Subject: Large-format pellet printing cell, new product

Hello,

We sell machines to pattern, boat and furniture makers. They want to print big parts straight from plastic pellets, because filament is too dear and too slow for them. Please design an enclosed printing cell with a six-axis robot arm. We expect to build 25 a year. The arm is to be our own, so that service and spares stay in our hands. The motion and process controllers are bought separately and need housed space outside the guard.

Parts measure up to 800 × 1,350 mm in plan and 800 mm high, and weigh up to 80 kg. We need at least 4 kg/h, plastics melted at up to 350 °C and a build surface at 130 °C. The nozzle should keep within 1 mm of its path. One fill of pellets must last an eight-hour shift, and refilling must not stop the print. Customers will later fit other tools, so the arm must carry 60 kg on an ISO 9409-1 flange with an 80 mm bolt circle.

The cell travels as one unit. With its doors shut it may cover 4.0 × 2.4 m and weigh 3,000 kg. The fork truck has forks of 125 × 50 mm, 2.4 m long, which spread to 1,000 mm between centres. The site is a normal indoor workshop with 3 × 400 V, 25 A, of which we may draw 12.5 kW, and air at 6 bar.

The guard must be at least 2 m high, let people see in, and bear someone leaning on it with 300 N. The door opening must be at least 1.3 m wide, with interlocks to ISO 14119.

This is a mid-priced machine: cost counts, but not before uptime. We have a general machine works with cutting, forming, welding, machining, gear cutting, heat treatment and coating, and regular suppliers of castings, forgings, mouldings, extrusions, printed parts, electronics and standard components.

Regards,
Product management

The designer's answer:

**What the brief turns into**

1. **Loads.** The tool load is 60 × 9.81 = 589 N. At full forward lean the axis 2 motor holds the upper arm and wrist (about 195 kg) plus the tool at 0.89 m, or 2,230 N m, and about 500 N m of lower arm. This pose sizes the main drives.

**Getting the nozzle to every corner**

2. **Bed between robot and doors.** The bed is 914 × 1,524 mm, centred 1,160 mm ahead of axis 1, so finished parts leave straight through the doors. A bed beside the robot would need a wider skid.

3. **Link lengths.** The lower arm is 890 mm and the forearm 880 mm, set 150 mm above the elbow. With the nozzle 329 mm ahead of the wrist centre, the far corner of the part's top needs about 1,300 mm from the shoulder; the links give 1,750 mm within axis 3's range. The near side is tighter. Axis 3's 65° limit keeps the wrist 531 mm from the shoulder, and so 731 mm from axis 1 when both are level. Nearer than about 1,060 mm on the centre line, the head must therefore print turned sideways.

4. **Elbow driven from the shoulder.** A motor at the elbow is simpler, but axis 2 would then also carry the tool's moment beyond the elbow: 589 N × 0.96 m = 565 N m. I use a parallelogram instead. Motor 3 stays on the turning frame and works through a 300 mm crank and a tie rod. A steel counterweight on the crank offsets the forearm.

5. **Spring on axis 2.** A 12 mm wire spring in a tube gives about 645 N m at 90° of lean. That leaves 2,230 + 500 − 645 ≈ 2,100 N m for the motor, against 2,380 N m rated. With an elbow motor it would be at least 2,650 N m, too much.

**Torque and play, axis by axis**

6. **Spur gears.** Bought precision reducers are smaller and have less play, but tie spares to their maker. Two-stage spur trains suit our gear shop. Rated and peak torques at 94% efficiency:
   - Axis 1: 2,040 / 4,440 N m, ratio 98. Its load is acceleration only.
   - Axis 2: 2,380 / 5,180 N m, ratio 115, for 2,100 N m.
   - Axis 3: the same drive. Tool 600 N m plus forearm about 500 N m, before the counterweight helps.
   - Axis 4: 240 / 470 N m. This holds 60 kg up to about 0.4 m off the forearm's axis.
   - Axis 5: 240 / 530 N m. This holds 60 kg up to about 0.25 m ahead of the flange.
   - Axis 6: 110 / 220 N m, or 60 kg at 0.19 m off centre.

7. **Play is set at assembly.** Eccentric sleeves, pins and bushes with 0.2 mm of throw, motors that shift on their seats, and shims close the meshes; axis 4's wheel is split. With 0.01 mm of play at axis 1's 144 mm pitch radius, the nozzle moves 0.01 × 1,500 / 144 = 0.1 mm at 1.5 m.

8. **Bearings and joints.** Axis 1 turns on a crossed roller bearing, and the output hubs of axes 2 and 3 on taper rollers. Eight M16 screws hold each hub by friction: 8 × 110 kN × 0.12 × 43 mm = 4,540 N m. That is below the 5,180 N m peak, so two 16 mm pins share the joint.

**Melting pellets on a moving wrist**

9. **Hopper on the skid.** A shift's 36 kg on the head would take 60% of the payload before the extruder's own mass. It would also change the moving mass all day, and refilling would mean opening the guard. A hopper of about 70 litres therefore stands outside. An air conveyor feeds a small reservoir on the head whenever its level sensor calls.

10. **Screw and barrel.** A 20 mm screw at 100 rpm pumps ½ × 99 mm/s × 16.2 mm × 1.63 mm = 1.3 cm³/s, or about 4.5 kg/h at 0.95 g/cm³. Its drive gives 35 N m.

11. **A cool feed throat.** Pellets must not soften before they reach the screw. The barrel's neck is only 26 mm outside and 20 mm inside, over 26 mm of length, so it passes about 0.35 W/K, or 65 W at a 185 K difference. A fan blows through ten air ways in the feed block.

**A flat, hot bed**

12. **Plate and frame.** A 12.5 mm aluminium plate with a 3 kW mat lies on a frame of 40 × 80 mm extrusions. Heating its 47 kg by 110 K takes about 26 minutes before losses. Four set screws, reached through the plate, level it. Oversize screw holes let plate and frame grow.

**One unit that a truck can lift**

13. **Skid.** Four 180 × 100 × 10 mm tubes run the full length. The inner two, 876 mm apart, take the forks in openings of 160 × 80 mm. Loose modules would be lighter to lift, but robot and bed would need aligning again at each site. The left outer tube is the cable duct, so no fork may enter it. Steel plates over both its ends must bar the way before a truck first lifts the cell.

14. **Guard.** Steel frames hold 3 mm polycarbonate, with expanded metal in the narrow bays. The posts stand 2.2 m above the deck. A bolt joins the two doors and is locked by a coded guard lock.

**How the pieces are made, at 25 cells a year**

- Base, turning frame, arms and housings: sand-cast iron, mostly with 1° of draft and 3 mm of stock where machined. Patterns pay at this volume; permanent dies would not.
- Tie rod: ductile iron. Motor and wrist covers: cast aluminium.
- Gears: hobbed 16MnCr5, case-hardened. Axis 1's large wheel is induction-hardened 42CrMo4.
- Skid and guard frames: sawn tube, welded. The skid is drilled after welding, so distortion does not move its holes.
- Cabinets: 1.5 mm sheet, laser-cut and folded.
- Hopper: rotation-moulded. Lid: vacuum-formed.
- Air box, feed duct, reservoir and head cover: laser-sintered PA12, which needs no tools.
- Bought: motors, bearings, seals, mitre gears, heaters, fans, guard lock, switchgear and controllers.

**Cables and hoses**

- Two harnesses rise through axis 1. The wrist's goes on inside the lower arm.
- The extruder's conduit slides through two guide rings, with its slack beside the elbow.
- The pellet hose keeps 600 mm of slack behind the rear wall.

**Assembly and service**

1. Weld and drill the skid; lay the deck and robot plate.
2. Build axis 1 into the turning frame, then add floor and base.
3. Hang the lower arm, balancer and parallelogram between the gear cases; fit hubs, wheels and covers, setting each mesh from output to motor.
4. Build upper arm and wrist aside, and hang them on the elbow.
5. Sling the arm onto its two guide sleeves and fix it with three M20 screws.
6. Add cabinets, conveyor, bed, hopper and extruder, then the guard, and last the cabinet doors.

Motors come off from outside, those of the wrist after their cap and connection box. Each takes its axis's brake with it, so the arm, and the head or tool on its flange, must first be slung or propped. Witness marks at each joint show its zero.

**Check against the brief**

- Part size: met on geometry, with the head turned for the near strip. Robot paths are to be tested.
- 80 kg part: carried. It sinks the middle of the bed about 0.4 mm if it is spread out, and nearly 1 mm if it is compact.
- 4 kg/h: 4.5 calculated without back-pressure; to be tested.
- 350 °C and 130 °C: to be tested, with 3 × 350 W on the barrel and 3 kW under the bed.
- Path within 1 mm: to be tested. The flanks are not ground after hardening, and about 0.03 mm of run-out could add 0.3 mm at axis 1. Axis 6 adds about 0.3 mm. The shares of axes 2 to 5 and the arm's bending are still to be added up; if the total passes 1 mm, the flanks must be ground.
- One fill a shift: met, about 42 kg (70 litres at 0.6 kg/l) against 36 kg. Refilling during a print: met.
- 60 kg and flange: the flange is met, and the motors hold 60 kg within the offsets above; the loaded arm is to be tested. Axis 2 has only about 12% in hand.
- Footprint: met, 3.47 × 2.10 m over hoods, stop button and feet.
- Mass: met on estimate. The budget is 2,250 kg; the pieces may add up to 2,500 kg, without the controllers, for which that leaves 500 kg.
- Forks: they fit. The centre of gravity lies about 1.8 m from the door end, so the truck's load chart must be checked.
- Supply: to be tested. The estimate is the full 12.5 kW, with nothing in hand, and one phase carries 24 of its 25 A. Each phase must be summed again with the chosen controllers; if it comes out higher, the process controller must switch the bed mat off while the drives peak. Air: 6 bar is enough for the conveyor's 4 bar; its flow is to be tested.
- Guard: height met at 2.2 m. People see in through the polycarbonate. Under 300 N the longest rail sees about 185 MPa, below even S235's yield of 235 MPa; posts and feet are to be tested. The panels end 147 mm above the deck, so a hand can reach the hot bed beneath them; that gap still has to be closed. Before release, a sheet-steel skirt under every panel and door leaf must do it, with a close-fitting port at the rear for the controllers' cables and any slit left at the deck sized to ISO 13857. The controller's zones must keep the arm in. The guard is sized for a person leaning, not for a moving arm, so before a cell ships these zones and a speed limit near the panes, with the resolver board they rely on, must be safety-rated to ISO 10218 and set from the arm's measured stopping distance.
- Door opening: met, 1.46 m between the hinges.
- ISO 14119: lock chosen to it; the whole circuit is to be validated.
- Controllers: housed space provided outside the guard, in two cabinets 724 mm wide, 388 mm deep and 602 and 855 mm high. Whether the chosen units fit and stay cool there is to be checked; their cables to the base are still to be designed.
- Cost: not costed; all pieces and bought parts must be priced for 25 a year.
- Uptime: not shown. The lives of gears, bearings and balancer spring must be calculated before release.
- Not yet in the model: it still lacks the controllers' cables to the base, the steel plates over the cable duct's ends, the skirt under the panels and door leaves with its cable port, and the safety-rated zones, speed limit and resolver board.

design.py (build123d, millimetres) builds the pieces and their assembly, and ends with product, the parts list, where each made piece names the folder of its shop programs. Its other words: bodies: what moves as one, the first standing still; joins: how the copies of a body hold; joints: a tree, each at 0 in the pose drawn; stops: copies that meet at the end of a range; loops: pins that close a linkage; couples: gears, screws, belts and cables; springs: their two ends; cables: drawn only; order: each copy with the way it comes from, and how far; show: about six seconds of the product at work; yearly: how many are made in a year; spec: the ratings, loads, sizes and flows of such a product; drives: what moves each axis; tools: tool points with their payload; harnesses: wires and cables with their ends, holds and runs, cut to length. Part 1 of 8:

FILE: design.py
"""Enclosed robotic pellet-printing cell: a six-axis parallelogram arm with a screw extruder, a heated bed and a guard, on one skid."""

import functools
import math
from contextlib import contextmanager

from build123d import *


# ---------------------------------------------------------------- standards

COARSE = {3: 0.5, 4: 0.7, 5: 0.8, 6: 1, 8: 1.25, 10: 1.5, 12: 1.75, 16: 2, 20: 2.5, 24: 3}
CLEARANCE = {3: 3.4, 4: 4.5, 5: 5.5, 6: 6.6, 8: 9, 10: 11, 12: 13.5, 16: 17.5, 20: 22}
CAP_HEAD = {3: (5.5, 2.5), 4: (7, 3), 5: (8.5, 4), 6: (10, 5), 8: (13, 6), 10: (16, 8), 12: (18, 10), 16: (24, 14), 20: (30, 17)}  # ISO 4762: head, key
ROUND_HEAD = {3: (5.7, 1.65, 2), 4: (7.6, 2.2, 2.5), 4.2: (8, 3.4, 2.5), 4.8: (9.1, 4, 3), 5: (9.5, 2.75, 3), 6: (10.5, 3.3, 4), 8: (14, 4.4, 5), 10: (17.5, 5.5, 6)}  # head, height, key
SUNK_HEAD = {12: (26.9, 8)}  # ISO 10642: the head and its key
FLANGE_HEAD = {5: (11.8, 1), 6: (13.6, 1.2)}  # ISO 7380-2: the collar and its thickness
KEYS = {5: (5, 16, 3, 2.3), 8: (7, 20, 4, 3.3)}  # DIN 6885 by width: height, length, depth in shaft and in hub
SPLINES = {25: (0.8, 29, 0), 15: (0.5, 28, 0)}  # involute splines by shaft as (module, teeth, profile shift), fitted on their flanks without play
HOB_RUN_OUT = {25: 8.5, 15: 7}
TOOTH_PLAY = 0.005  # off each gear's teeth, as set: every mesh is closed to 0.01 at its tightest place, by an eccentric, a split wheel, a shim or its motor's shift
ECCENTRIC, ECCENTRIC_STOCK = 0.2, 0.54  # an eccentric's throw, which takes up 0.15 of play each way and locks itself; its seat is turned this much off size and ground off centre
MOTOR_SHIFT = 0.6  # a motor's seat is this much wider than its spigot: shifting the motor sets its pinion's play
RIVET_NUTS = {5: (7, 5.6, 9.8, 5.5), 6: (9, 7.2, 11.2, 6.5)}  # with a reduced head, by thread: hole, bore of the neck, length when set, length of thread
STOCK = 3  # machining stock on castings
DRAFT = 1
LEAD_IN = 0.5
RECESS, WIDE_RECESS, RECESS_DEPTH = 16, 20, 6  # for the head of a fixture screw
MARK, MARK_DEPTH = 3, 0.6  # a witness mark, spotted with a drill
PRESS, HARD_PRESS = 0.03, 0.05  # interference of a small keyed hub, and of a fit that holds by itself
IRON_PRESS = 0.02  # of a pin in a grey iron eye, where a head and a screw or circlip hold it
SEAT = 0.012  # a bearing's seat on a shaft, k5 to m5
SLIP, WIDE_SLIP = 0.04, 0.12  # a spigot lies this much under its bore, and under a large milled one
X, Y, Z = Vector(1, 0, 0), Vector(0, 1, 0), Vector(0, 0, 1)

# ---------------------------------------------------------------- places and sketches


def polar(radius, angle):
    return radius * math.cos(math.radians(angle)), radius * math.sin(math.radians(angle))


def facing(way, x=0, y=0, z=0):
    """A place on a face whose outward normal is way."""
    return Location(Plane((x, y, z), x_dir=Y if abs(way.X) > 0.5 else X, z_dir=way))


def round_about(place, radius, angles, start=0):
    """Places on a circle: so many evenly spaced, or at the angles given."""
    if isinstance(angles, int):
        angles = [start + 360 * k / angles for k in range(angles)]
    return [place * Pos(*polar(radius, a)) for a in angles]


def sunk(places, depth):
    return [place * Pos(0, 0, -depth) for place in places]


def flipped(places):
    return [place * Rot(180, 0, 0) for place in places]


def outline(corners, radius=0):
    """A polygon through (x, y) or (x, y, corner radius)."""
    if sum(a[0] * b[1] - b[0] * a[1] for a, b in zip(corners, [*corners[1:], corners[0]])) < 0:
        corners = corners[::-1]
    points, arcs = [Vector(c[0], c[1]) for c in corners], []
    for k, corner in enumerate(corners):
        r, p = corner[2] if len(corner) > 2 else radius, points[k]
        a, b = (points[k - 1] - p).normalized(), (points[(k + 1) % len(points)] - p).normalized()
        half = math.radians(a.get_angle(b)) / 2
        arcs.append((p + a * (r / math.tan(half)), p + (a + b).normalized() * (r / math.sin(half) - r), p + b * (r / math.tan(half))) if r else (p,))
    with BuildSketch() as sketch:
        with BuildLine():
            for before, arc in zip(arcs[-1:] + arcs, arcs):
                Line(before[-1], arc[0])
                if len(arc) > 1:
                    ThreePointArc(*arc)
        make_face()
    return sketch.sketch


def oblong(x0, x1, y0, y1, radius=0):
    return outline([(x0, y0), (x1, y0), (x1, y1), (x0, y1)], radius)


def octagon(across, corner, radius=0):
    a, b = across / 2, across / 2 - corner
    return outline([(a, -b), (a, b), (b, a), (-b, a), (-a, b), (-a, -b), (-b, -a), (b, -a)], radius)


def disc(radius, x=0, y=0):
    with BuildSketch() as sketch:
        with Locations((x, y)):
            Circle(radius)
    return sketch.sketch


def pear(large, small, length, angle=0):
    """Two circles and their tangents: the large one at the origin, the small one length away at that angle."""
    lean, end = math.degrees(math.acos((large - small) / length)), Vector(polar(length, angle))
    with BuildSketch() as sketch:
        with BuildLine():
            head = ThreePointArc(polar(large, angle + lean), polar(large, angle + 180), polar(large, angle - lean))
            tail = ThreePointArc(*(end + Vector(polar(small, angle + a)) for a in (-lean, 0, lean)))
            Line(head @ 1, tail @ 0)
            Line(tail @ 1, head @ 0)
        make_face()
    return sketch.sketch


def block(sketch, z0, z1, draft=0, edge=0):
    """A plan drawn from z0 toward z1, narrowing by the draft, with its far edge rounded."""
    with BuildPart() as part:
        extrude(sketch, abs(z1 - z0), taper=draft)
        if edge:
            fillet(part.faces().sort_by(Axis.Z)[-1].edges(), edge)
    return Pos(0, 0, z0) * (part.part if z1 > z0 else part.part.mirror(Plane.XY))


def slab(sketch, y0, y1, draft=0, edge=0):
    """A side view (x, z) drawn from y0 toward y1."""
    return Plane.XZ.location * block(sketch, -y0, -y1, draft, edge)


def spun(corners, radius=0):
    """A half section (r, z) turned about z."""
    with BuildPart() as part:
        revolve(Plane.XZ * outline(corners, radius), Axis.Z)
    return part.part


# ---------------------------------------------------------------- features

FEATURES = []  # what the machines cut, in the order drawn; the programs are worked out from it


def feature(kind, places=(Location(),), cutter=None, **sizes):
    FEATURES.extend(dict(sizes, kind=kind, place=place) for place in places)
    if cutter and places:
        add([place * cutter for place in places], mode=Mode.SUBTRACT)


def drill_point(d, depth):
    return [(d / 2, -depth), (0, -depth - d / 2 / math.tan(math.radians(59)))]


def holes(places, d, depth):
    feature("hole", places, block(disc(d / 2), 0, -depth), d=d, depth=depth)


def blind_holes(places, d, depth):
    feature("hole", places, spun([(0, 0), (d / 2, 0), *drill_point(d, depth)]), d=d, depth=depth, drilled=depth, through=False)


def screw_holes(places, size, depth, head=0):
    """Clearance holes, counterbored head deep for cap screws."""
    if head:
        bores(places, (CAP_HEAD[size][0] + 1, head))
    holes(places, CLEARANCE[size], depth)


def countersunk_holes(places, size, depth):
    head, d = SUNK_HEAD[size][0], CLEARANCE[size]
    feature("hole", places, spun([(0, 0), (head / 2, 0), (d / 2, (d - head) / 2), (d / 2, -depth), (0, -depth)]), d=d, depth=depth, countersink=head)


def sunk_screw_holes(places, size, across, wall):
    """Through a tube: the head passes the near wall and clamps the far one."""
    holes(places, CAP_HEAD[size][0] + 2, wall)
    screw_holes(flipped(sunk(places, across)), size, wall)


def rivet_nut_holes(places, size, wall):
    d = RIVET_NUTS[size][0]
    feature("hole", places, spun([(0, 0), (d / 2 + LEAD_IN, 0), (d / 2, -LEAD_IN), (d / 2, -wall), (0, -wall)]), d=d, depth=wall, sunk=True)


def tapped(places, size, depth, through=False, pitch=0):
    pitch = pitch or COARSE[size]
    core, drilled = round((size - pitch) * 10 + 0.1) / 10, depth + 2.5 * pitch
    end = [(0, -depth)] if through else [(core / 2, -depth), *drill_point(core, drilled)]
    feature("tap", places, spun([(0, 0), (size / 2, 0), (size / 2, -depth), *end]), d=size, pitch=pitch, core=core, depth=depth, drilled=drilled, through=through)


def reamed(places, d, depth, through=False):
    core, drilled = round(d - 0.15, 2), depth + 1
    end = [(d / 2, -depth), (0, -depth)] if through else drill_point(d, drilled)
    cutter = spun([(0, 0), (d / 2 + LEAD_IN, 0), (d / 2, -LEAD_IN), *end])
    feature("ream", places, cutter, d=d, core=core, depth=depth, drilled=drilled, through=through)


def bores(places, *steps):
    """A stepped bore: (diameter, depth from the face), with "H7" after a seat, which gets a lead-in."""
    corners, top = [(0, 0)], 0
    for d, depth, *fit in steps:
        corners += [(d / 2 + LEAD_IN, -top), (d / 2, -top - LEAD_IN)] if fit else [(d / 2, -top)]
        corners.append((d / 2, -depth))
        feature("bore", places, d=d, top=top, depth=depth, fit=bool(fit))
        top = depth
    cutter = spun([*corners, (0, -top)])
    add([place * cutter for place in places], mode=Mode.SUBTRACT)


def recessed(places, d=RECESS):
    """A fixture screw's head lies here while the face is milled"""
    add([place * spun([(0, 0), (d / 2, 0), *drill_point(d, RECESS_DEPTH)]) for place in places], mode=Mode.SUBTRACT)


def witness_marks(places):
    feature("mark", places, spun([(0, 1), (MARK / 2, 1), *drill_point(MARK, MARK_DEPTH)]))


def fixture_holes(places):
    """By these a casting is screwed to the machine's table"""
    add([place * block(disc(CLEARANCE[6] / 2), -600, 600) for place in places], mode=Mode.SUBTRACT)


def faced(places, sketch, stock=STOCK):
    """Takes the stock off all that lies within the sketch."""
    feature("face", places, block(sketch, 0, stock + 1), sketch=sketch, stock=stock)


def slots(places, length, width, depth):
    """Straight along x, and open at both ends."""
    sketch = oblong(-length / 2, length / 2, -width / 2, width / 2)
    feature("slot", places, block(sketch, 0, -depth), sketch=sketch, width=width, depth=depth)


def windows(places, sketch, depth):
    feature("window", places, block(sketch, 0, -depth), sketch=sketch, depth=depth)


def spigot(place, d, around, height):
    """Leaves a round boss standing on the face at place, and clears the diameter around it."""
    cutter = spun([(d / 2, 0), (around / 2, 0), (around / 2, height), (d / 2 - LEAD_IN, height), (d / 2, height - LEAD_IN)])
    feature("spigot", [place], cutter, d=d, around=around, height=height)


def milled(sketch, depth, place=Location()):
    """A body milled round its outline, from the face at place down."""
    feature("outline", [place], sketch=sketch, depth=depth)
    add(place * block(sketch, -depth, 0))


def turned(start, outer, inner=(), leads={}):
    """A body of steps (diameter, z of its end) along z from start, with a stepped bore; outside corners are chamfered, by (rise, length) where leads names their (diameter, z)."""
    corners = []
    for steps in (outer, inner or [(0, outer[-1][1])]):
        side = [p for (d, z1), z0 in zip(steps, [start, *(s[1] for s in steps)]) for p in (Vector(d / 2, z0), Vector(d / 2, z1))]
        corners += side if steps is outer else side[::-1]
    profile = []
    for before, p, after in zip(corners[-1:] + corners, corners, corners[1:] + corners):
        sharp = p.X > 0 and (p - before).cross(after - p).Z > 0 and min((p - before).length, (after - p).length) > 2 * LEAD_IN
        rise, length = leads.get((2 * p.X, p.Y), (LEAD_IN, LEAD_IN))
        profile += [p + (before - p).normalized() * rise, p + (after - p).normalized() * length] if sharp else [p]
    lathe_profile(list(dict.fromkeys((p.X, p.Y) for p in profile)))


def lathe_profile(profile):
    feature("turned", profile=profile)
    revolve(Plane.XZ * outline(profile), Axis.Z)


def groove(d, z0, z1):
    feature("groove", cutter=spun([(d / 2, z0), (d, z0), (d, z1), (d / 2, z1)]), d=d, z0=z0, z1=z1)


def inner_groove(d, z0, z1):
    feature("inner groove", cutter=block(disc(d / 2), z0, z1), d=d, z0=z0, z1=z1)


def eccentric_bore(d, z0, z1):
    feature("eccentric", [Pos(0, -ECCENTRIC)], block(disc(d / 2), z0, z1), d=d, z0=z0, z1=z1, inside=True)


def eccentric_shank(d, z0, z1):
    feature("eccentric", [Pos(0, ECCENTRIC)], spun([(d / 2, z0), (d, z0), (d, z1), (d / 2, z1)]), d=d, z0=z0, z1=z1, inside=False)


def key_outline(width):
    with BuildSketch() as sketch:
        SlotOverall(KEYS[width][1], width, rotation=90)
    return sketch.sketch


def keyseat(d, width, z):
    feature("keyseat", [facing(X, d / 2, 0, z)], block(key_outline(width), 0, -KEYS[width][2]), sketch=key_outline(width), width=width, depth=KEYS[width][2])


def keyway(d, width, z0, z1):
    reach = d / 2 + KEYS[width][3]
    feature("keyway", cutter=block(oblong(0, reach, -width / 2, width / 2), z0, z1), width=width, reach=reach, z0=z0, z1=z1)


def tip(gear):
    module, count, shift = gear
    return module * (count + 2 + 2 * shift)


def centres(a, b):
    return a[0] * (a[1] + b[1]) / 2


def flanks(gear, radii, backlash=0):
    """Points at those radii on each involute flank of 20 degrees in turn, with one tooth on +x; gear is (module, teeth, profile shift)."""
    module, count, shift = gear
    pressure = math.radians(20)

    def half(r):
        angle = math.acos(min(module * count / 2 * math.cos(pressure) / r, 1))
        at_pitch = (math.pi / 2 + 2 * shift * math.tan(pressure) - backlash / module) / count
        return math.degrees(at_pitch + math.tan(pressure) - pressure - math.tan(angle) + angle)

    return [[polar(r, 360 * k / count + side * half(r)) for r in radii][::-side] for k in range(count) for side in (-1, 1)]


def teeth(gear, z0, z1, backlash=TOOTH_PLAY):
    module, count, _ = gear
    root, top = tip(gear) / 2 - 2.25 * module, tip(gear) / 2
    low = max(root, module * count / 2 * math.cos(math.radians(20)))
    shares = (0, 0.1, 0.3, 0.6, 1) if count < 40 and backlash else (0, 0.4, 1)
    sides, edges = flanks(gear, [low + share * (top - low) for share in shares], backlash), []
    for k, (flank, following) in enumerate(zip(sides, sides[1:] + sides)):
        between = [Vector(flank[-1]), Vector(following[0])]
        if k % 2 and low - root > 0.01:
            between[1:1] = [p * (root / low) for p in between]
        edges += [*(Edge.make_three_point_arc(*flank[j:j + 3]) for j in range(0, len(flank) - 1, 2)), *(Edge.make_line(a, b) for a, b in zip(between, between[1:]))]
    rim = root - 0.4 * module
    feature("teeth", cutter=spun([(rim, z0), (top + 1, z0), (top + 1, z1), (rim, z1)]), gear=gear, backlash=backlash, z0=z0, z1=z1)
    extrude(Pos(0, 0, z0) * Face(Wire(edges), [Wire.make_circle(rim)]), z1 - z0, dir=Z)


def spline(d, start, shoulder):
    """From a shaft's end toward a shoulder, before which a neck lets the hob run out."""
    gear, neck = SPLINES[d], shoulder - math.copysign(HOB_RUN_OUT[d], shoulder - start)
    groove(round(tip(gear) - 4.5 * gear[0] - 0.15, 1), *sorted((neck, shoulder)))
    teeth(gear, *sorted((start, neck)), 0)


def spline_bore(d):
    """The hole in a hub before its spline is broached."""
    return round(tip(SPLINES[d]) - 3.5 * SPLINES[d][0], 1)


def splined_hub(d, z0, z1):
    low, top = spline_bore(d) / 2 - 0.05, tip(SPLINES[d]) / 2
    corners = [p for flank in flanks(SPLINES[d], (low, (2 * low + top) / 3, top)) for p in flank]
    feature("spline", cutter=Solid.extrude(Face(Wire.make_polygon([(*p, z0) for p in corners])), Z * (z1 - z0)), corners=corners, z0=z0, z1=z1)


def sawn(length, **section):
    """A length of stock along z from 0."""
    feature("sawn", length=length, section=section)
    with BuildSketch() as sketch:
        if section["type"] == "box":
            RectangleRounded(section["w"], section["h"], section["r"])
            RectangleRounded(section["w"] - 2 * section["wall"], section["h"] - 2 * section["wall"], section["r"] - section["wall"], mode=Mode.SUBTRACT)
        elif section["type"] == "polygon":
            add(outline(section["outline"]))
            for hole in section.get("holes", []):
                add(outline(hole), mode=Mode.SUBTRACT)
        elif section["type"] == "angle":
            Rectangle(section["w"], section["wall"], align=Align.MIN)
            Rectangle(section["wall"], section["h"], align=Align.MIN)
        else:
            Circle(section["d"] / 2)
            if section["type"] == "tube":
                Circle(section["d"] / 2 - section["wall"], mode=Mode.SUBTRACT)
    extrude(sketch.sketch, length)


def box_tube(size, length):
    w, h, wall = size
    sawn(length, type="box", w=w, h=h, wall=wall, r=1.5 * wall)


def plate(sketch, thickness, cutouts=()):
    """A flat piece cut from sheet, on z = 0; cut-outs are sketches, or (x, y, diameter)."""
    face = Face(sketch.face().outer_wire(), [(disc(c[2] / 2, c[0], c[1]) if isinstance(c, tuple) else c).face().outer_wire() for c in cutouts])
    feature("plate", face=face, thickness=thickness)
    extrude(face, thickness, dir=Z)


def channel(width, length, leg, thickness, cutouts=(), rise=0):
    """A sheet folded to a U: its web on z = 0 and centred in x, its length along y from 0, both legs up and longer by the rise at their free edges; inside radius one thickness."""
    flat, t = width / 2 - 2 * thickness, thickness
    plate(oblong(-flat, flat, 0, length), t, cutouts)
    feature("channel", width=width, length=length, leg=leg, rise=rise)
    with BuildSketch() as fold:
        with Locations((flat, 2 * t)):
            Circle(2 * t)
            Circle(t, mode=Mode.SUBTRACT)
            Rectangle(2 * t, 2 * t, align=(Align.MIN, Align.MAX), mode=Mode.INTERSECT)
        add(oblong(flat + t, flat + 2 * t, 2 * t, leg))
    side = slab(fold.sketch, 0, length)
    if rise:
        side += Plane.YZ.location * block(outline([(length, 2 * t), (length + rise, leg), (length, leg)]), flat + t, flat + 2 * t)
    add([side, side.mirror(Plane.YZ)])


def corners_of(length, width):
    return [Pos(a * length / 2, b * width / 2) for a in (-1, 1) for b in (-1, 1)]


def clamp_seat(at, normal, along):
    return Location(Plane(at, x_dir=along, z_dir=normal))


# ---------------------------------------------------------------- the arm's axes

DECK = 125
ROBOT_PLATE = 38
SHOULDER_X, SHOULDER_Z = 200, 680
LOWER_ARM, CRANK_ARM, ELBOW_RISE, FOREARM, HAND_LENGTH = 890, 300, 150, 880, 140
LEAN, PITCH = -16.4, -17
RIGHT, LEFT = -1, 1
SIDES = (RIGHT, LEFT)

ROBOT = Pos(0, 0, DECK + ROBOT_PLATE)
SHOULDER = ROBOT * Pos(SHOULDER_X, 0, SHOULDER_Z)
LOWER = SHOULDER * Rot(0, LEAN, 0)
CRANK = SHOULDER * Rot(0, PITCH, 0)
FORE = LOWER * Pos(0, 0, LOWER_ARM) * Rot(0, PITCH - LEAN, 0) * Pos(0, 0, ELBOW_RISE)
WRIST = FORE * Pos(FOREARM, 0, 0)
HAND = WRIST * Rot(0, -PITCH, 0)
TOOL = HAND * Pos(HAND_LENGTH, 0, 0)

# Gears as (module, teeth, profile shift)
MOTOR_PINION, FIRST_WHEEL = (1.5, 12, 0.4), (1.5, 160, -0.4)
MAIN_PINION, OUTPUT_WHEEL, BASE_WHEEL = (3, 13, 0.4), (3, 112, -0.4), (3, 96, -0.4)
WRIST_PINION, ROLL_FIRST, BEND_FIRST, TURN_FIRST = (1, 12, 0.4), (1, 72, -0.4), (1, 144, -0.4), (1, 114, -0.4)
ROLL_PINION, ROLL_WHEEL = (2, 12, 0.4), (2, 84, -0.4)
CHEEK_PINION, IDLER, CHEEK_WHEEL = (2, 17, 0), (2, 47, 0), (2, 80, 0)
# Mitre gears as (module, teeth, bore, key or 0 for a spline, hub, and from the apex the front face and the seat of the shim behind)
LARGE_MITRE, SMALL_MITRE, HAND_MITRE = (3, 28, 25, 0, 34, 34, 54), (2, 20, 15, 5, 26, 15, 33), (4, 15, 25, 0, 32, 20, 41)
INPUT_MITRE, INPUT_RECESS = (*LARGE_MITRE[:6], 58), (38, 4)  # the large gear's mate has its circlip sunk in its face
SIDE_MITRE = (*HAND_MITRE[:6], 38)  # the hand gear's mate has a short hub, against the turn wheel's inner bearing
MITRE_WAY = 63  # the bores through which the hand's mitre gears go in

# Rolling bearings as (kind, bore, outside, width)
BEARINGS = {
    "32924": ("taper roller bearing", 120, 165, 29),
    "30305": ("taper roller bearing", 25, 62, 18.25),
    "32208": ("taper roller bearing", 40, 80, 24.75),
    "32005": ("taper roller bearing", 25, 47, 15),
    "22206": ("sealed spherical roller bearing, wide series WS, C3,", 30, 62, 25),
    "61924": ("sealed deep groove ball bearing", 120, 165, 22),
    "71922": ("angular contact ball bearing", 110, 150, 20),
    "71820": ("angular contact ball bearing", 100, 125, 13),
    "7008": ("paired angular contact ball bearing", 40, 68, 30),
    "7202": ("sealed angular contact ball bearing", 15, 35, 11),
    "3005": ("double row angular contact ball bearing", 25, 47, 16),
    "3205": ("double row angular contact ball bearing", 25, 52, 20.6),
    "NUP204": ("cylindrical roller bearing, C3,", 20, 47, 14),
    "3202": ("double row angular contact ball bearing", 15, 35, 15.9),
    "6005": ("sealed deep groove ball bearing", 25, 47, 12),
    "6201": ("deep groove ball bearing", 12, 32, 10),
}

SHIM = 0.5  # a pack that is picked at assembly, to preload a pair of taper or angular contact bearings or to set a mitre gear
NIP = 0.03  # the packs on axis 6's bearing pair are picked this much thicker than their gaps
END_WASHER = (28, 3)  # under an M6 screw in a shaft's end
MAIN_O_RING, WRIST_O_RING, SQUEEZED = (54, 3), (30, 2), 0.8  # under the motors' spigots: bore and cord, and what is left of the cord
MAIN_SPIGOT, WRIST_SPIGOT = 3.5, 3

# Taper rollers: widths of inner and outer ring, corner radius, roller diameter and count, angles of raceway and roller, apex, and the roller's distance from it
TAPERS = {
    "32005": (15, 11.5, 0.6, 5.2, 19, 16, 14, -65.14, 74.4),
    "30305": (17, 15, 1.5, 8.7, 13, 11.31, 9.433, -121.679, 132.713),
    "32208": (23, 19, 1.5, 9.4, 17, 13.856, 11.992, -128.676, 144.387),
    "32924": (28, 23, 1.5, 10.4, 36, 13, 12, -321, 342.7),
}
ROLLERS = {"NUP204": (13.25, 7.5, 2.5, 11)}  # cylindrical rollers: radius of the inner raceway, roller diameter, width of a rib, count

# Base and axis 1, heights from the base's underside
FOOT_HEIGHT, FOOT_RELIEF, BASE_CEILING, BASE_NECK, SLEW_SEAT = 70, 12, 215, 246, 279
DRUM_RADIUS, DRUM_X, DRUM_WALL = 232, 26, 17
FRONT_BOLT, REAR_BOLTS = (388, 0), [(-215, s * 285) for s in SIDES]  # three M20, guide sleeves in the rear two
LUG_BOTTOM, LUG_TOP = 192, 243
SLOPE = Pos(-508, 0, 138) * Rot(0, -38, 0)  # the connector face, x up the slope
SLOPE_SCREWS = [SLOPE * Pos(x, y) for x in (-70, 70) for y in (-112, 0, 112)]
FLOOR_BOTTOM, FLOOR_TOP, FRAME_TOP = 250, 283, 400
SLEW_BORE, SLEW_SPLIT, SLEW_OUTSIDE, SLEW_INNER_WIDTH, SLEW_OUTER_WIDTH = 100, 172, 250, 38, 33
SLEEVE_SEAT, SEAL_LEAD = 152, (2.75, 7.5)  # the base's neck under the seal sleeve; rise and length of a seal's lead-in to DIN 3760
SLEW_INNER_SCREWS = round_about(Location(), 65, 12)
SLEW_OUTER_SCREWS = round_about(Location(), 112, 12, 7)
TURN_SHAFT_ANGLE, TURN_MOTOR_ANGLE = 157, 125
TURN_SHAFT = Pos(*polar(centres(MAIN_PINION, BASE_WHEEL), TURN_SHAFT_ANGLE))
TURN_MOTOR = TURN_SHAFT * Pos(*polar(centres(MOTOR_PINION, FIRST_WHEEL), TURN_MOTOR_ANGLE))
NECK = [(168, -146, 12), (168, 146, 12), (-60, 186, 60), (-140, 256, 20), (-308, 256, 20), (-308, 100, 60), (-330, 50, 60), (-330, -60, 30), (-225, -70, 100), (-60, -184, 60)]
FLOOR_SCREWS = [(148, -126), (148, 126), (50, 154), (-60, 170), (-150, 238), (-290, 238), (-292, 150), (-298, 64), (-262, -50), (-170, -88), (-55, -164), (50, -154)]
FLOOR_DOWELS = [(150, -92), (-220, 240)]
STOP_PIN, STOP_SHANK, STOP_SEAT, STOP_NECK, STOP_REACH, STOP_SLEEVE = (-292, 0), 36, 90, 28, 70, (36, 24)

# Gear cases of axes 2 and 3: z runs outward from the arm's middle plane, x toward the motor
CASE_ANGLE = 223.5
CASE_INNER, CASE_WALL, CASE_SPLIT, COVER_FLAT, MOTOR_SEAT, COVER_CROWN = 122, 136, 226, 268, 272, 302
CASE_RADIUS, LOBE_RADIUS, CASE_RIM = 198, 105, 12
SHAFT_OFFSET = centres(MAIN_PINION, OUTPUT_WHEEL)
MOTOR_OFFSET = SHAFT_OFFSET + centres(MOTOR_PINION, FIRST_WHEEL)
HUB_FACE, HUB_END, HUB_BEARINGS, HUB_FLANGE = 112, 282, (139, 253), 186
HUB_TRACK = 115  # the oil seal's ground track passes the bearing untouched
WHEEL_RIM, WHEEL_WEB = (160, 210), 200
SHAFT_BEARINGS, PINION_END = (136, 239), 213
HUB_CIRCLE, HUB_PIN, HUB_PIN_DEPTH, WHEEL_PILOT = 43, 16, 25, 130
HUB_SCREWS = round_about(Location(), HUB_CIRCLE, [half + a for half in (0, 180) for a in (-57, -19, 19, 57)])  # class 12.9 at 110 kN: their friction holds 4,500 N m
HUB_PINS = round_about(Location(), HUB_CIRCLE, 2, 90)
WHEEL_SCREWS = round_about(Location(), 88, 12)
MOTOR_SCREWS = round_about(Location(), 82.5, 4, 45)  # IEC flange 165
MOTOR_BODY, MOTOR_END, MOTOR_SOCKET = 160, 204, (58, 182)
RESOLVER_SOCKET = facing(X, 77, 0, 146)
MOTOR_COVER_SCREWS, COVER_WALL, RIM_STOCK = round_about(Location(), 36, 2, 90), 4, 2  # the motors' covers are cast in aluminium
COVER_SCREWS = round_about(Location(), CASE_RADIUS - CASE_RIM, [75, 110, 145, 180, 215, 250, 285]) + round_about(Pos(MOTOR_OFFSET, 0), LOBE_RADIUS - CASE_RIM, [-80, 0, 80])
COVER_DOWELS = round_about(Location(), CASE_RADIUS - CASE_RIM, [92, 268])
# Both bearings of a main pinion lie in eccentric sleeves, drawn at mid-throw. Their seats' floors, with x along the line of centres and z toward the gears
SLEEVE_OUTSIDE, SLEEVE_LENGTH, SLEEVE_BOSS = 72, 16.5, 52
SLEEVE_SCREWS = round_about(Pos(0, 0, SLEEVE_LENGTH), 40.5, 2, 90)
TURN_LINE = TURN_SHAFT * Rot(0, 0, TURN_SHAFT_ANGLE) * Pos(0, 0, FRAME_TOP - MOTOR_SEAT)
FLOOR_SEAT, CEILING_SEAT, CASE_SEAT, COVER_SEAT = (seat * Pos(0, ECCENTRIC) for seat in (
    TURN_LINE * Pos(0, 0, SHAFT_BEARINGS[0] - SHIM), TURN_LINE * facing(-Z, z=SHAFT_BEARINGS[1] + BEARINGS["30305"][3]),
    Pos(SHAFT_OFFSET, 0, SHAFT_BEARINGS[0]), facing(-Z, SHAFT_OFFSET, 0, SHAFT_BEARINGS[1] + BEARINGS["30305"][3] + SHIM)))


def case(side):
    along = polar(1, CASE_ANGLE)
    return Location(Plane((SHOULDER_X, 0, SHOULDER_Z), x_dir=(along[0], 0, along[1]), z_dir=Y * side))


# Lower arm, parallelogram and balancer
FORK, ELBOW_HALF, EAR_INNER, EAR_FACE, ELBOW_CAP = 79, 90, 94, 122, 135
NILOS_SHEET = 0.3  # the elbow bearings' outer seals
ELBOW_SCREWS = round_about(Location(), 37, 4, 45)
OPEN_BACK, SCALLOP_FLAT = 400, Pos(53, 266) * Rot(0, 0, -25)  # the lower arm is open at the back up to here; the flat in its left cheek's scallop meets the rear buffer
CRANK_FACE = 76
WEIGHT_SEAT, WEIGHT_PLATE, WEIGHT_EDGE = 122, 100, 5
COUNTERWEIGHT = facing(-Y, -510, -WEIGHT_SEAT, 40)
WEIGHT_SCREWS = [Pos(x, z) for x in (-19, 19) for z in (-34, 40)]  # from the inner side, clear of the left lobe
WEIGHT_LOBE = 260  # the counterweight's left lobe passes outside axis 1's gear case
SUPPORT_RETAINERS = round_about(facing(-Y, y=-HUB_FACE), 87, 3)  # flanged screws there keep the right cheek's bearing in
ROD_Y, ROD_HALF, ROD_FORK, ROD_PIN_FACE, ROD_PIN_END = -75, 16, (-95, -55), 119, 25
ROD_SPOT_FACE = EAR_INNER + 1
ROD_BEARING_HALF, ROD_CAP = BEARINGS["22206"][3] / 2, 8
ROD_BEARING = (-ROD_Y - ROD_BEARING_HALF, -ROD_Y + ROD_BEARING_HALF)
DAMPER = Pos(0, 0, LOWER_ARM) * Rot(0, 65, 0) * Pos(232, 0, 38)  # meets the arm housing just past axis 3's range
DAMPER_SCREWS = [Pos(0, y) for y in (-55, 55)]
# Buffers on the frame, each on the face that holds it, meet a link 1.5 degrees past its range: the lower arm forward (two) and back, and the crank with the forearm raised
BUFFER, LEAN_RANGE, HIGHEST_PITCH, OVERRUN = (40, 20), (-70, 95), -30, 1.5
FRONT_BUFFERS = [Pos(SHOULDER_X, 56 * s, SHOULDER_Z) * Rot(0, LEAN_RANGE[1] + OVERRUN, 0) * Pos(196, 0, -50 - BUFFER[1]) for s in SIDES]
REAR_BUFFER = Pos(SHOULDER_X, 96, SHOULDER_Z) * Rot(0, LEAN_RANGE[0] - OVERRUN, 0) * Plane.XZ.location * SCALLOP_FLAT * facing(X, 1.5 - BUFFER[1])
CRANK_BUFFER = Pos(SHOULDER_X, -96, SHOULDER_Z) * Rot(0, HIGHEST_PITCH - OVERRUN, 0) * Pos(-310, 0, -76 - BUFFER[1])
BUFFERS = [*FRONT_BUFFERS, REAR_BUFFER, CRANK_BUFFER]
BALANCER_Y, BALANCER_FACE, BALANCER_EYE, ANCHOR, BALANCER_THROW = 28, 42, 40, (-278, 450), 90
BALANCER_PIN = polar(BALANCER_THROW, math.degrees(math.atan2(ANCHOR[1] - SHOULDER_Z, ANCHOR[0] - SHOULDER_X)))
BALANCER_TUBE, BALANCER_CAP, PISTON_ROD, ROD_END = (34, 390), 20, 306, 46
SPRING_WIRE, SPRING_OUTSIDE, SPRING_COILS, SPRING_FREE = 12, 82, 10, 302  # shot-peened and preset; 62 N/mm gives 225 N m at 45 degrees of lean and 645 at 90, at no more than 800 MPa (EN 13906)
BALANCER_WAY = (LOWER * Pos(BALANCER_PIN[0], 0, BALANCER_PIN[1])).position - (ROBOT * Pos(ANCHOR[0], 0, ANCHOR[1])).position
PISTON_AT = BALANCER_WAY.length - ROD_END - PISTON_ROD
SPRING_FITTED = BALANCER_TUBE[1] - BALANCER_CAP - PISTON_AT

# Upper arm, along the forearm from above the elbow; BACK looks at the motors, with z = -x
BACK = facing(-X)
HOUSING_REAR, HOUSING_FRONT, HOUSING_RADIUS, PLATE_REAR, GEAR_WALL = 200, 280, 140, 216, 105
GEARBOX = Pos(6, -8)  # the gear housing lies off the forearm's axis
GEARBOX_FLAT = GEARBOX * Rot(0, 0, -55) * Pos(110, 0)
TUBE_FRONT, TUBE_BORE, TUBE_BEARING = 570, 84, 246
ROLL_BEARING = GEAR_WALL - BEARINGS["3202"][3]
ROLL_SHAFT_ANGLE, ROLL_MOTOR_ANGLE, BEND_MOTOR_ANGLE, FLANGE_MOTOR_ANGLE = 18, -100, -135, 135
ROLL_SHAFT = Pos(*polar(centres(ROLL_PINION, ROLL_WHEEL), ROLL_SHAFT_ANGLE))
WRIST_MOTORS = {
    4: ROLL_SHAFT * Pos(*polar(centres(WRIST_PINION, ROLL_FIRST), ROLL_MOTOR_ANGLE)),
    5: Pos(*polar(centres(WRIST_PINION, BEND_FIRST), BEND_MOTOR_ANGLE)),
    6: Pos(*polar(centres(WRIST_PINION, TURN_FIRST), FLANGE_MOTOR_ANGLE)),
}
FIRST_STAGE = {4: (177, 195), 5: (162, 176), 6: (177, 195)}  # where each motor's wheel lies
WRIST_MOTOR_LENGTH, WRIST_MOTOR_SOCKET, WRIST_RESOLVER_SOCKET = 172, (0, -22), (0, 20)
WRIST_MOTOR_SCREWS, WRIST_MOTOR_GRIP = round_about(Location(), 50, 4, 45), 65
PLATE_SCREWS = round_about(GEARBOX, 129, [52, 100, 180, 262]) + round_about(GEARBOX, 99, [300])
CAP_SCREWS = list(WRIST_MOTORS.values())
ROLL_SCREWS = round_about(Location(), 48.5, 8)
ROLL_TEETH, ROLL_HUB, ROLL_HEADS = [GEAR_WALL + z for z in (5, 23, 41)], 70, GEAR_WALL + 29  # axis 4's wheel is split in two rims
TUBE_SCREWS = round_about(Location(), 54, 10)

# Wrist, from its centre
WRIST_REAR, CHEEK_INNER, CHEEK_FACE, CHEEK_GEARS, TILT_HALF, NOSE = -275, 47, 70, (72, 88), 45, 112
IDLER_X = -centres(IDLER, CHEEK_WHEEL)
APEX = IDLER_X - centres(IDLER, CHEEK_PINION)
WRIST_SCREWS = [Pos(a * 54, b * 68) for a in (-1, 1) for b in (-1, 1)]
CHEEK_SCREWS = round_about(Location(), 92, [0, 70, -70]) + [Pos(x, s * z) for x, z in ((-125, 60), (-232, 50)) for s in (-1, 1)]
TRUNNION_SCREWS = round_about(Location(), 40, 6, 30)
TURN_CONES = (SIDE_MITRE[6], CHEEK_GEARS[0] - 0.5)  # the outer faces of the turn wheel's taper bearings, which stand back to back
TURN_CUPS = (TURN_CONES[0] + BEARINGS["32005"][3], TURN_CONES[1] - BEARINGS["32005"][3])
NOSE_BEARING = NOSE - BEARINGS["7008"][3] - SHIM + NIP
NOSE_SCREWS = round_about(Location(), 39.5, 6, 30)
SPINDLE_PIN, *SPINDLE_SCREWS = round_about(Location(), 12.5, 5)
IDLER_HUB, IDLER_BEARING, IDLER_SPOT, IDLER_SEAT = (58, 69), (73, 87), 3, 37  # the spot face and the pin's seat are depths in the cheek
SHAFT_NOSE, SHAFT_NOSE_END, NOSE_RETAINERS = 74, FOREARM + APEX - INPUT_MITRE[6], round_about(Location(), 30.5, 3)  # the wrist flange's nose
# In each cheek an eccentric pin sets the idler to its wheel, and then an eccentric bush sets the cross shaft to the idler; both are drawn at mid-throw
PIN_SEAT, PIN_SHANK, BUSH_SEAT, BUSH_OUTSIDE = Pos(IDLER_X, ECCENTRIC), 19, Pos(APEX, ECCENTRIC), 57
CROSS_BEARING = CHEEK_FACE - BEARINGS["3005"][3]
RETAINERS = round_about(BUSH_SEAT, 33, [90, 180, 270])  # flanged screws there clamp the bush
FLANGE_SCREWS, FLANGE_PIN = round_about(Location(), 40, 6), round_about(Location(), 40, [90])  # ISO 9409-1-80-6-M8

OIL_FILLER, FILLER_FACE = (-44, -137), 296
LOBE = (Pos(SHOULDER_X, SHOULDER_Z) * Pos(*polar(MOTOR_OFFSET, CASE_ANGLE))).position
# Flush plugs: the fillers of axes 1 and 2 and the drains of axes 2 and 3, then the drain of axis 1
FRAME_PLUGS = [Pos(-80, -62, FRAME_TOP + STOCK), Pos(SHOULDER_X, 156, SHOULDER_Z + CASE_RADIUS + 1.5), *(facing(-Z, LOBE.X, s * 207, LOBE.Y - LOBE_RADIUS - 0.7) for s in SIDES)]
FLOOR_PLUG = facing(-Z, -200, 160, FLOOR_BOTTOM)
EQUIPMENT_BOSSES = [(181, 0), (62, 35), (62, -35)]
PLATE_DOWELS = round_about(GEARBOX, 129, [76, 253])
WRIST_DOWELS = [Pos(0, -70), Pos(0, 70)]

# Witness marks: the two across a joint line up at its zero (arm straight ahead, lower arm upright, forearm level, wrist straight), where the motor's turn count is set
SHOULDER_MARK = Rot(0, 25, 0)
MARKS = {
    "base": [Pos(215, 0, LUG_TOP)], "floor": [facing(X, 167.5, 0, FLOOR_BOTTOM + 7)],
    "frame": [Pos(SHOULDER_X, CASE_INNER + 7, SHOULDER_Z) * SHOULDER_MARK * Pos(0, 0, CASE_RADIUS + 1.9)],
    "lower arm": [SHOULDER_MARK * facing(Y, 0, 108.8, CASE_RADIUS + 12), facing(Y, 0, 91.2, LOWER_ARM - 92)],
    "arm housing": [facing(Y, 0, ROD_PIN_FACE, -ELBOW_RISE - 69), facing(X, HOUSING_FRONT, 88)], "tube": [facing(X, 65, 0, HOUSING_FRONT + 20)],
    "wrist housing": [Pos(0, CHEEK_INNER + 7, 100)], "tilt body": [Pos(0, TILT_HALF - 7, 86)],
    "nose cap": [facing(X, 45, 0, NOSE + 5)], "flange": [facing(X, 50, 0, NOSE + 16)],
}

# Fixture holes in the iron castings
CASE_FIXTURE = round_about(Location(), CASE_RADIUS - CASE_RIM, [83, 162, 198, 277])
NECK_FIXTURE = [facing(-Z, x, y, FLOOR_TOP) for x, y in ((-294, 204), (-304, -42), (-205, -67), (156, -70), (156, 70))]
ARM_FIXTURE = [(140, -60), (140, 100), (10, -160), (20, 826)]
CRANK_FIXTURE = [facing(Y, x, 0, z) for x, z in ((-100, 38), (-100, -50), (-200, -50), (-385, -10))]
RIM_FIXTURE = [BACK * GEARBOX * Pos(*polar(radius, angle), HOUSING_REAR) for radius, angle in ((129, 64), (129, 113), (119, -55))]
EAR_FIXTURE, TAIL_FIXTURE = round_about(Location(), 38, 4), facing(Y, -230, 0, -165)
ROD_FIXTURE = [Pos(x, 0) for x in (110, LOWER_ARM - 110)]
CHEEK_FIXTURE = [Pos(x, s * 57) for x in (-145, -205) for s in SIDES]

# Motor cap, on the wrist motors' rear faces
CAP_PLAN = [(-104, -108, 16), (10, -126, 120), (136, -70, 70), (136, 60, 48), (100, 104, 48), (-92, 104, 20), (-98, 56, 20), (-176, 40, 58), (-176, -58, 58), (-104, -80, 12)]
CAP_RIM, CAP_TOP, CAP_CROWN, CAP_BOX = 38, 58, 80, (8, 98, 70, 150)
CAP_LID_SCREWS, CAP_LID_SEAT = [Pos(-158, -8), Pos(24, -102), Pos(114, 60)], CAP_RIM + 8
CAP_ENTRY, TOOL_SOCKET = facing(-Z, 34, 118, -48), Pos(136 - COVER_WALL, 0, CAP_RIM + RIM_STOCK) * Rot(0, DRAFT, 0) * facing(X, 0, -5, -19)

# Sockets, boards and cable clamps
SLOPE_SHEET = 3
POWER_SOCKETS, ROUND_SOCKETS = [Pos(0, 4), Pos(0, -80)], [Pos(24, -38), Pos(-24, -38)]
POWER_SOCKET_SCREWS, ROUND_SOCKET_SCREWS = corners_of(83, 32), corners_of(25, 25)
BRAKE_BOARD, BRAKE_BOARD_SIZE, BRAKE_BOARD_SCREWS, STANDOFF = Pos(0, 65), (104, 72), corners_of(94, 62) + [Pos(0, 0)], 10
BRAKE_BUTTONS = [(x, y) for y in (11, -11) for x in (-22, 0, 22)]
RELEASE_ENABLE = (-38, 19)  # a brake lets go only while this button is held as well; all seven lie 2 under the plate's face
MEASUREMENT_BOARD, MEASUREMENT_BOARD_SIZE, MEASUREMENT_BOARD_SCREWS = facing(-Z, -335, 0, 142), (130, 100), corners_of(120, 90)
BOARD = 1.6
CLAMP_POST = facing(-Z, -165, 0, 86)
EARTH_SCREW = CLAMP_POST * Pos(0, -50)
CLAMP_HEIGHT = {25: 58, 19: 28, 13: 22, 10: 14}  # from the face to the bundle's middle, by diameter
CLAMPS = {  # on the face that holds them, x along the bundle
    "base 1": clamp_seat((-165, 16, 86), -Z, X),
    "base 2": clamp_seat((-165, -16, 86), -Z, X),
    "frame 1": clamp_seat((-25, 68, FRAME_TOP + STOCK), Z, (-1, 2, 0)),
    "frame 2": clamp_seat((73, -5, 445), (-4, 0, 3), (3, 0, 4)),
    "frame 3": clamp_seat((-135, -8, FRAME_TOP + STOCK), Z, -Y),
    "frame 4": case(LEFT) * clamp_seat((MOTOR_OFFSET - 10, 114.5, 160), (0.294, 0.956, 0), Z),
    "frame 5": case(RIGHT) * clamp_seat((MOTOR_OFFSET - 10, -114, 185), (0.294, -0.956, 0), Z),
    "lower arm": clamp_seat((-20, -5, OPEN_BACK + 25), X, Z),
    "elbow": clamp_seat((-176, 6, -132), -Z, (-5, 1, 0)),
    "umbilical": clamp_seat((-160, 146, 8), Y, (1, 0, -3)),
    "hose": clamp_seat((62, 100, 35), Y, (2, 0, 1)),
    "head": clamp_seat((11, 54, 53), Y, X),
}
# The umbilical slides through two rings; its slack for the wrist's turns hangs beside the elbow
GUIDE_RINGS = {"upper arm": clamp_seat((181, 100, 0), Y, (2, 0, 1)), "forearm": clamp_seat((TUBE_FRONT + 16, 90, 35), Y, X)}
GUIDE_HEIGHT, TRUMPET_HEIGHT = 43, 48


# ---------------------------------------------------------------- base and axis 1


@functools.cache
def base_skin():
    with BuildPart() as tail:
        add(block(oblong(-576, -80, -152, 152, 14), -STOCK, 230, DRAFT))
        add(slab(outline([(-600, -10), (-600, 46), (-427, 181, 30), (-235, 213, 100), (-60, 213), (-60, -10)]), -160, 160), mode=Mode.INTERSECT)
        fillet([e for e in tail.edges() if e.bounding_box().min.Z > 50 and e.bounding_box().size.Y < 280], 8)
    with BuildPart() as pad:
        add(block(oblong(-573, -441, -126, 126, 8), 50, 200, DRAFT))
        split(bisect_by=Plane(SLOPE), keep=Keep.BOTTOM)
    with BuildPart() as part:
        add(block(disc(DRUM_RADIUS, DRUM_X), -STOCK, 174, DRAFT, 4))
        add(spun([(0, 170), (204, 170), (204, 175), (130, 216, 12), (129, BASE_NECK + STOCK), (84, BASE_NECK + STOCK), (83, SLEW_SEAT + 6 + STOCK), (0, SLEW_SEAT + 6 + STOCK)]))
        add([tail.part, pad.part])
        add(block(outline([(205, -58), (424, -36), (424, 36), (205, 58)], 10), -STOCK, LUG_TOP + STOCK, DRAFT))
        add(block(outline([(100, -64), (225, -51), (225, 51), (100, 64)]), 172, LUG_TOP - 2, DRAFT, 3))
        add(block(outline([(-256, -320), (-150, -320), (-70, -190), (-70, 190), (-150, 320), (-256, 320)], 12), -STOCK, FOOT_HEIGHT + STOCK, DRAFT, 4))
    return part.part


@functools.cache
def base_rooms():
    with BuildPart() as part:
        add(block(disc(DRUM_RADIUS - DRUM_WALL, DRUM_X), -40, 158, edge=15))
        add(spun([(0, 140), (186, 140), (186, 165, 8), (112, BASE_CEILING - STOCK, 10), (36, BASE_CEILING - STOCK), (36, 320), (0, 320)]))
        add(slab(outline([(-560, -40), (-560, 58, 8), (-420, 166, 20), (-235, 196, 50), (-120, 196), (-120, -40)]), -134, 134))
        add([block(outline([(180, -38), (338, -24), (338, 24), (180, 38)], 12), -40, 156, edge=8), block(outline([(136, -40), (338, -24), (338, 24), (136, 40)], 12), 140, 222, edge=8)])
        add(block(outline([(-236, -246), (-128, -246), (-90, -184), (-90, 184), (-128, 246), (-236, 246)], 12), -40, FOOT_HEIGHT - 22, edge=8))
        add(SLOPE * block(oblong(-57, 57, -104, 104, 8), -45, 1))
        posts = [MEASUREMENT_BOARD * at * spun([(0, STOCK), (5, STOCK), (14, -70), (0, -70)]) for at in MEASUREMENT_BOARD_SCREWS]
        add([*posts, CLAMP_POST * block(oblong(-12, 12, -60, 30, 8), -120, STOCK)], mode=Mode.SUBTRACT)
    return [part.part, slab(oblong(358, 470, FOOT_HEIGHT, LUG_BOTTOM, 6), -70, 70)]

def make_base():
    with BuildPart() as part:
        add(base_skin())
        add(base_rooms(), mode=Mode.SUBTRACT)
        faced([facing(-Z)], oblong(-680, 530, -420, 420))
        faced([facing(-Z, -128, s * 306, FOOT_RELIEF) for s in SIDES], oblong(-50, 50, -50, 50, 11), FOOT_RELIEF)
        faced([facing(-Z, z=BASE_CEILING)], disc(80))
        faced([Pos(0, 0, SLEW_SEAT + 6)], disc(110))
        spigot(Pos(0, 0, SLEW_SEAT), SLEW_BORE - SLIP, 190, 6)
        spigot(Pos(0, 0, BASE_NECK), SLEEVE_SEAT, 280, SLEW_SEAT - BASE_NECK)
        faced([Pos(0, 0, LUG_TOP)], oblong(180, 450, -85, 85))
        screw_holes(sunk(SLEW_INNER_SCREWS, -SLEW_SEAT), 12, SLEW_SEAT - BASE_CEILING)
        recessed(sunk(SLEW_INNER_SCREWS, -SLEW_SEAT), WIDE_RECESS)
        faced([Pos(*at, FOOT_HEIGHT) for at in REAR_BOLTS], disc(24))
        screw_holes([facing(-Z, *at) for at in (FRONT_BOLT, *REAR_BOLTS)], 20, FOOT_HEIGHT)
        bores([facing(-Z, *at) for at in REAR_BOLTS], (35, 16, "H7"))
        bores([Pos(*FRONT_BOLT, LUG_TOP)], (36, LUG_TOP - LUG_BOTTOM))
        tapped(SLOPE_SCREWS, 5, 9)
        faced([MEASUREMENT_BOARD * at for at in MEASUREMENT_BOARD_SCREWS], disc(14))
        faced([CLAMP_POST], oblong(-24, 24, -72, 42, 11))
        tapped([MEASUREMENT_BOARD * at for at in MEASUREMENT_BOARD_SCREWS], 3, 8)
        tapped([CLAMPS["base 1"], CLAMPS["base 2"]], 8, 12)
        tapped([EARTH_SCREW], 5, 13)
        witness_marks(MARKS["base"])
    return part.part


def make_seal_sleeve():
    """The hard, plunge-ground track of axis 1's oil seal, bonded on the base's neck"""
    (rise, lead), bore, top = SEAL_LEAD, (SLEEVE_SEAT + WIDE_SLIP) / 2, SLEW_SEAT - 0.2
    with BuildPart() as part:
        lathe_profile([(bore + LEAD_IN, BASE_NECK), (80, BASE_NECK), (80, top - lead + 1), (80 - rise, top), (bore + LEAD_IN, top), (bore, top - LEAD_IN), (bore, BASE_NECK + LEAD_IN)])
    return part.part


def sleeve_seat(seat, below=0):
    """For an eccentric sleeve and the two flanged screws that clamp it, on a faced boss or that far below a joint face."""
    depth, screw_places = SLEEVE_LENGTH + below, [seat * at for at in SLEEVE_SCREWS]
    if below:
        bores(sunk(screw_places, -below), (13, below))
    else:
        faced(sunk([seat], -depth), disc(SLEEVE_BOSS + 12))
    bores(sunk([seat], -depth), (SLEEVE_OUTSIDE, depth, "H7"), (52, depth + 2.5))
    tapped(screw_places, 5, 11)


def sleeve_boss(seat):
    return seat * block(disc(SLEEVE_BOSS), -10, SLEEVE_LENGTH + STOCK, 3)


def make_eccentric_sleeve():
    """A shaft's two sleeves are turned alike by their slots until its pinion just runs free in the output wheel, and are then clamped"""
    bore = BEARINGS["30305"][2]
    with BuildPart() as part:
        turned(0, [(SLEEVE_OUTSIDE - SLIP, SLEEVE_LENGTH)], [(bore - ECCENTRIC_STOCK, SLEEVE_LENGTH)])
        slots([Pos(0, 0, SLEEVE_LENGTH)], SLEEVE_OUTSIDE + 10, 6, 1.5)
        eccentric_bore(bore, 0, SLEEVE_LENGTH)
    return part.part


def floor_skin():
    with BuildPart() as part:
        add(block(outline(NECK), FLOOR_TOP + STOCK, FLOOR_BOTTOM - STOCK, DRAFT))
        funnel = [(0, FLOOR_BOTTOM - STOCK), (50, FLOOR_BOTTOM - STOCK), (21, FLOOR_TOP - 6), (20, FLOOR_TOP + STOCK), (0, FLOOR_TOP + STOCK)]
        add(Pos(*STOP_PIN) * spun(funnel), mode=Mode.SUBTRACT)  # room for the stop pin to bend
    return part.part


def make_gearbox_floor():
    with BuildPart() as part:
        add(floor_skin())
        top, thickness = Pos(0, 0, FLOOR_TOP), FLOOR_TOP - FLOOR_BOTTOM
        faced([top, facing(-Z, z=FLOOR_BOTTOM)], oblong(-420, 280, -360, 360))
        bores([top], (SLEW_OUTSIDE + WIDE_SLIP, FLOOR_TOP - SLEW_SEAT, "H7"), (190, 24, "H7"), (170, thickness))
        sleeve_seat(FLOOR_SEAT, FLOOR_TOP - FLOOR_SEAT.position.Z - SLEEVE_LENGTH)
        tapped([FLOOR_PLUG], 12, thickness, through=True, pitch=1.5)
        tapped(sunk(SLEW_OUTER_SCREWS, -SLEW_SEAT), 10, 19)
        reamed([top * Pos(*at) for at in FLOOR_DOWELS], 8, 10)
        screw_holes([facing(-Z, *at, FLOOR_BOTTOM) for at in FLOOR_SCREWS], 10, thickness, 11)
        recessed([top * Pos(*at) for at in FLOOR_SCREWS[::2]])
        witness_marks(MARKS["floor"])
    return part.part


def make_stop_pin():
    """Its sleeve meets the base's front rib 2 degrees past axis 1's range. In a crash at full speed the soft neck bends at about 40 kN and takes up 1,200 J in 45 degrees, with under 200 MPa on the frame's seat; the pin is then replaced."""
    shank, neck = (STOP_SHANK - SLIP) / 2, STOP_NECK / 2
    with BuildPart() as part:
        lathe_profile([(0, -STOP_SEAT), (shank - 1, -STOP_SEAT), (shank, 1 - STOP_SEAT), (shank, -2), (neck, 5), (neck, STOP_REACH - 1), (neck - 1, STOP_REACH), (0, STOP_REACH)])
        tapped([facing(-Z, z=-STOP_SEAT)], 8, 18)
    return part.part


def make_base_wheel():
    """Stands still on the base; its tube leads the cables through the oil."""
    with BuildPart() as part:
        seat = SLEW_SEAT + SLEW_INNER_WIDTH
        z0, z1 = (z + FRAME_TOP - MOTOR_SEAT for z in WHEEL_RIM)
        turned(z0, [(tip(BASE_WHEEL), z1), (80, FRAME_TOP)], [(SLEW_OUTSIDE + 6, seat - 4), (SLEW_SPLIT, seat), (68, FRAME_TOP)])
        tapped(sunk(SLEW_INNER_SCREWS, -z1), 12, z1 - seat, through=True)
        teeth(BASE_WHEEL, z0, z1)
    return part.part


# ---------------------------------------------------------------- turning frame and main gears


def case_outline(grow=0):
    return Pos(SHOULDER_X, SHOULDER_Z) * pear(CASE_RADIUS + grow, LOBE_RADIUS + grow, MOTOR_OFFSET, CASE_ANGLE)


@functools.cache
def frame_skin():
    with BuildPart() as part:
        add(block(outline(NECK), FLOOR_TOP - STOCK, FRAME_TOP + STOCK, edge=6))
        add(block(outline([(64, -150), (167, -144), (167, 144), (64, 150)], 12), FRAME_TOP - 10, 457))
        add(slab(outline([(150, 425), (236, 448, 4), (236, 458, 4), (150, 458)]), -CASE_INNER - 4, CASE_INNER + 4))
        add(slab(outline([(ANCHOR[0] - 26, 390), (ANCHOR[0] + 46, 390), (ANCHOR[0] + 20, ANCHOR[1] + 27, 22), (ANCHOR[0] - 26, ANCHOR[1] + 27, 22)]), BALANCER_FACE, BALANCER_FACE + BALANCER_EYE))
        for s in SIDES:
            add(slab(case_outline(2), s * CASE_INNER, s * (CASE_SPLIT + STOCK), DRAFT))
            add(slab(outline([(0, 395), (160, 395), (166, 440), (270, 505), (100, 505)]), s * (CASE_INNER + 1), s * 143))
            add(slab(outline([(20, 760), (190, 800), (190, 881), (40, 881, 14), (20, 846, 14)]), s * 176, s * 222, DRAFT, 4))
        add([at * (slab(outline([(43, 0), (-20, 0), (-13, -20), (6, -30), (39, -38)]), -22, 22) & block(oblong(-21, 70, -20, 20, 19), 1, -40)) for at in FRONT_BUFFERS])  # these carry the buffers
        add([REAR_BUFFER * slab(outline([(-22, 0), (21, 0), (21, -28, 12), (-22, -46)]), -50, 20), REAR_BUFFER * slab(outline([(-21, 0), (-21, -45), (-110, -80), (-110, 0)]), -50, -27)])
        add(CRANK_BUFFER * block(disc(BUFFER[0] / 2), 0, -55))
        add(CLAMPS["frame 2"] * block(oblong(-20, 30, -24, 24), 0, 20), mode=Mode.SUBTRACT)
        add(slab(case_outline(14), CASE_SPLIT + STOCK, COVER_FLAT), mode=Mode.SUBTRACT)
    return part.part


def sealing_lands():
    """They carry a gear case's joint face round its fixture holes"""
    return [at * block(disc(WIDE_RECESS / 2 + 3.5), CASE_INNER, COVER_CROWN) for at in CASE_FIXTURE]
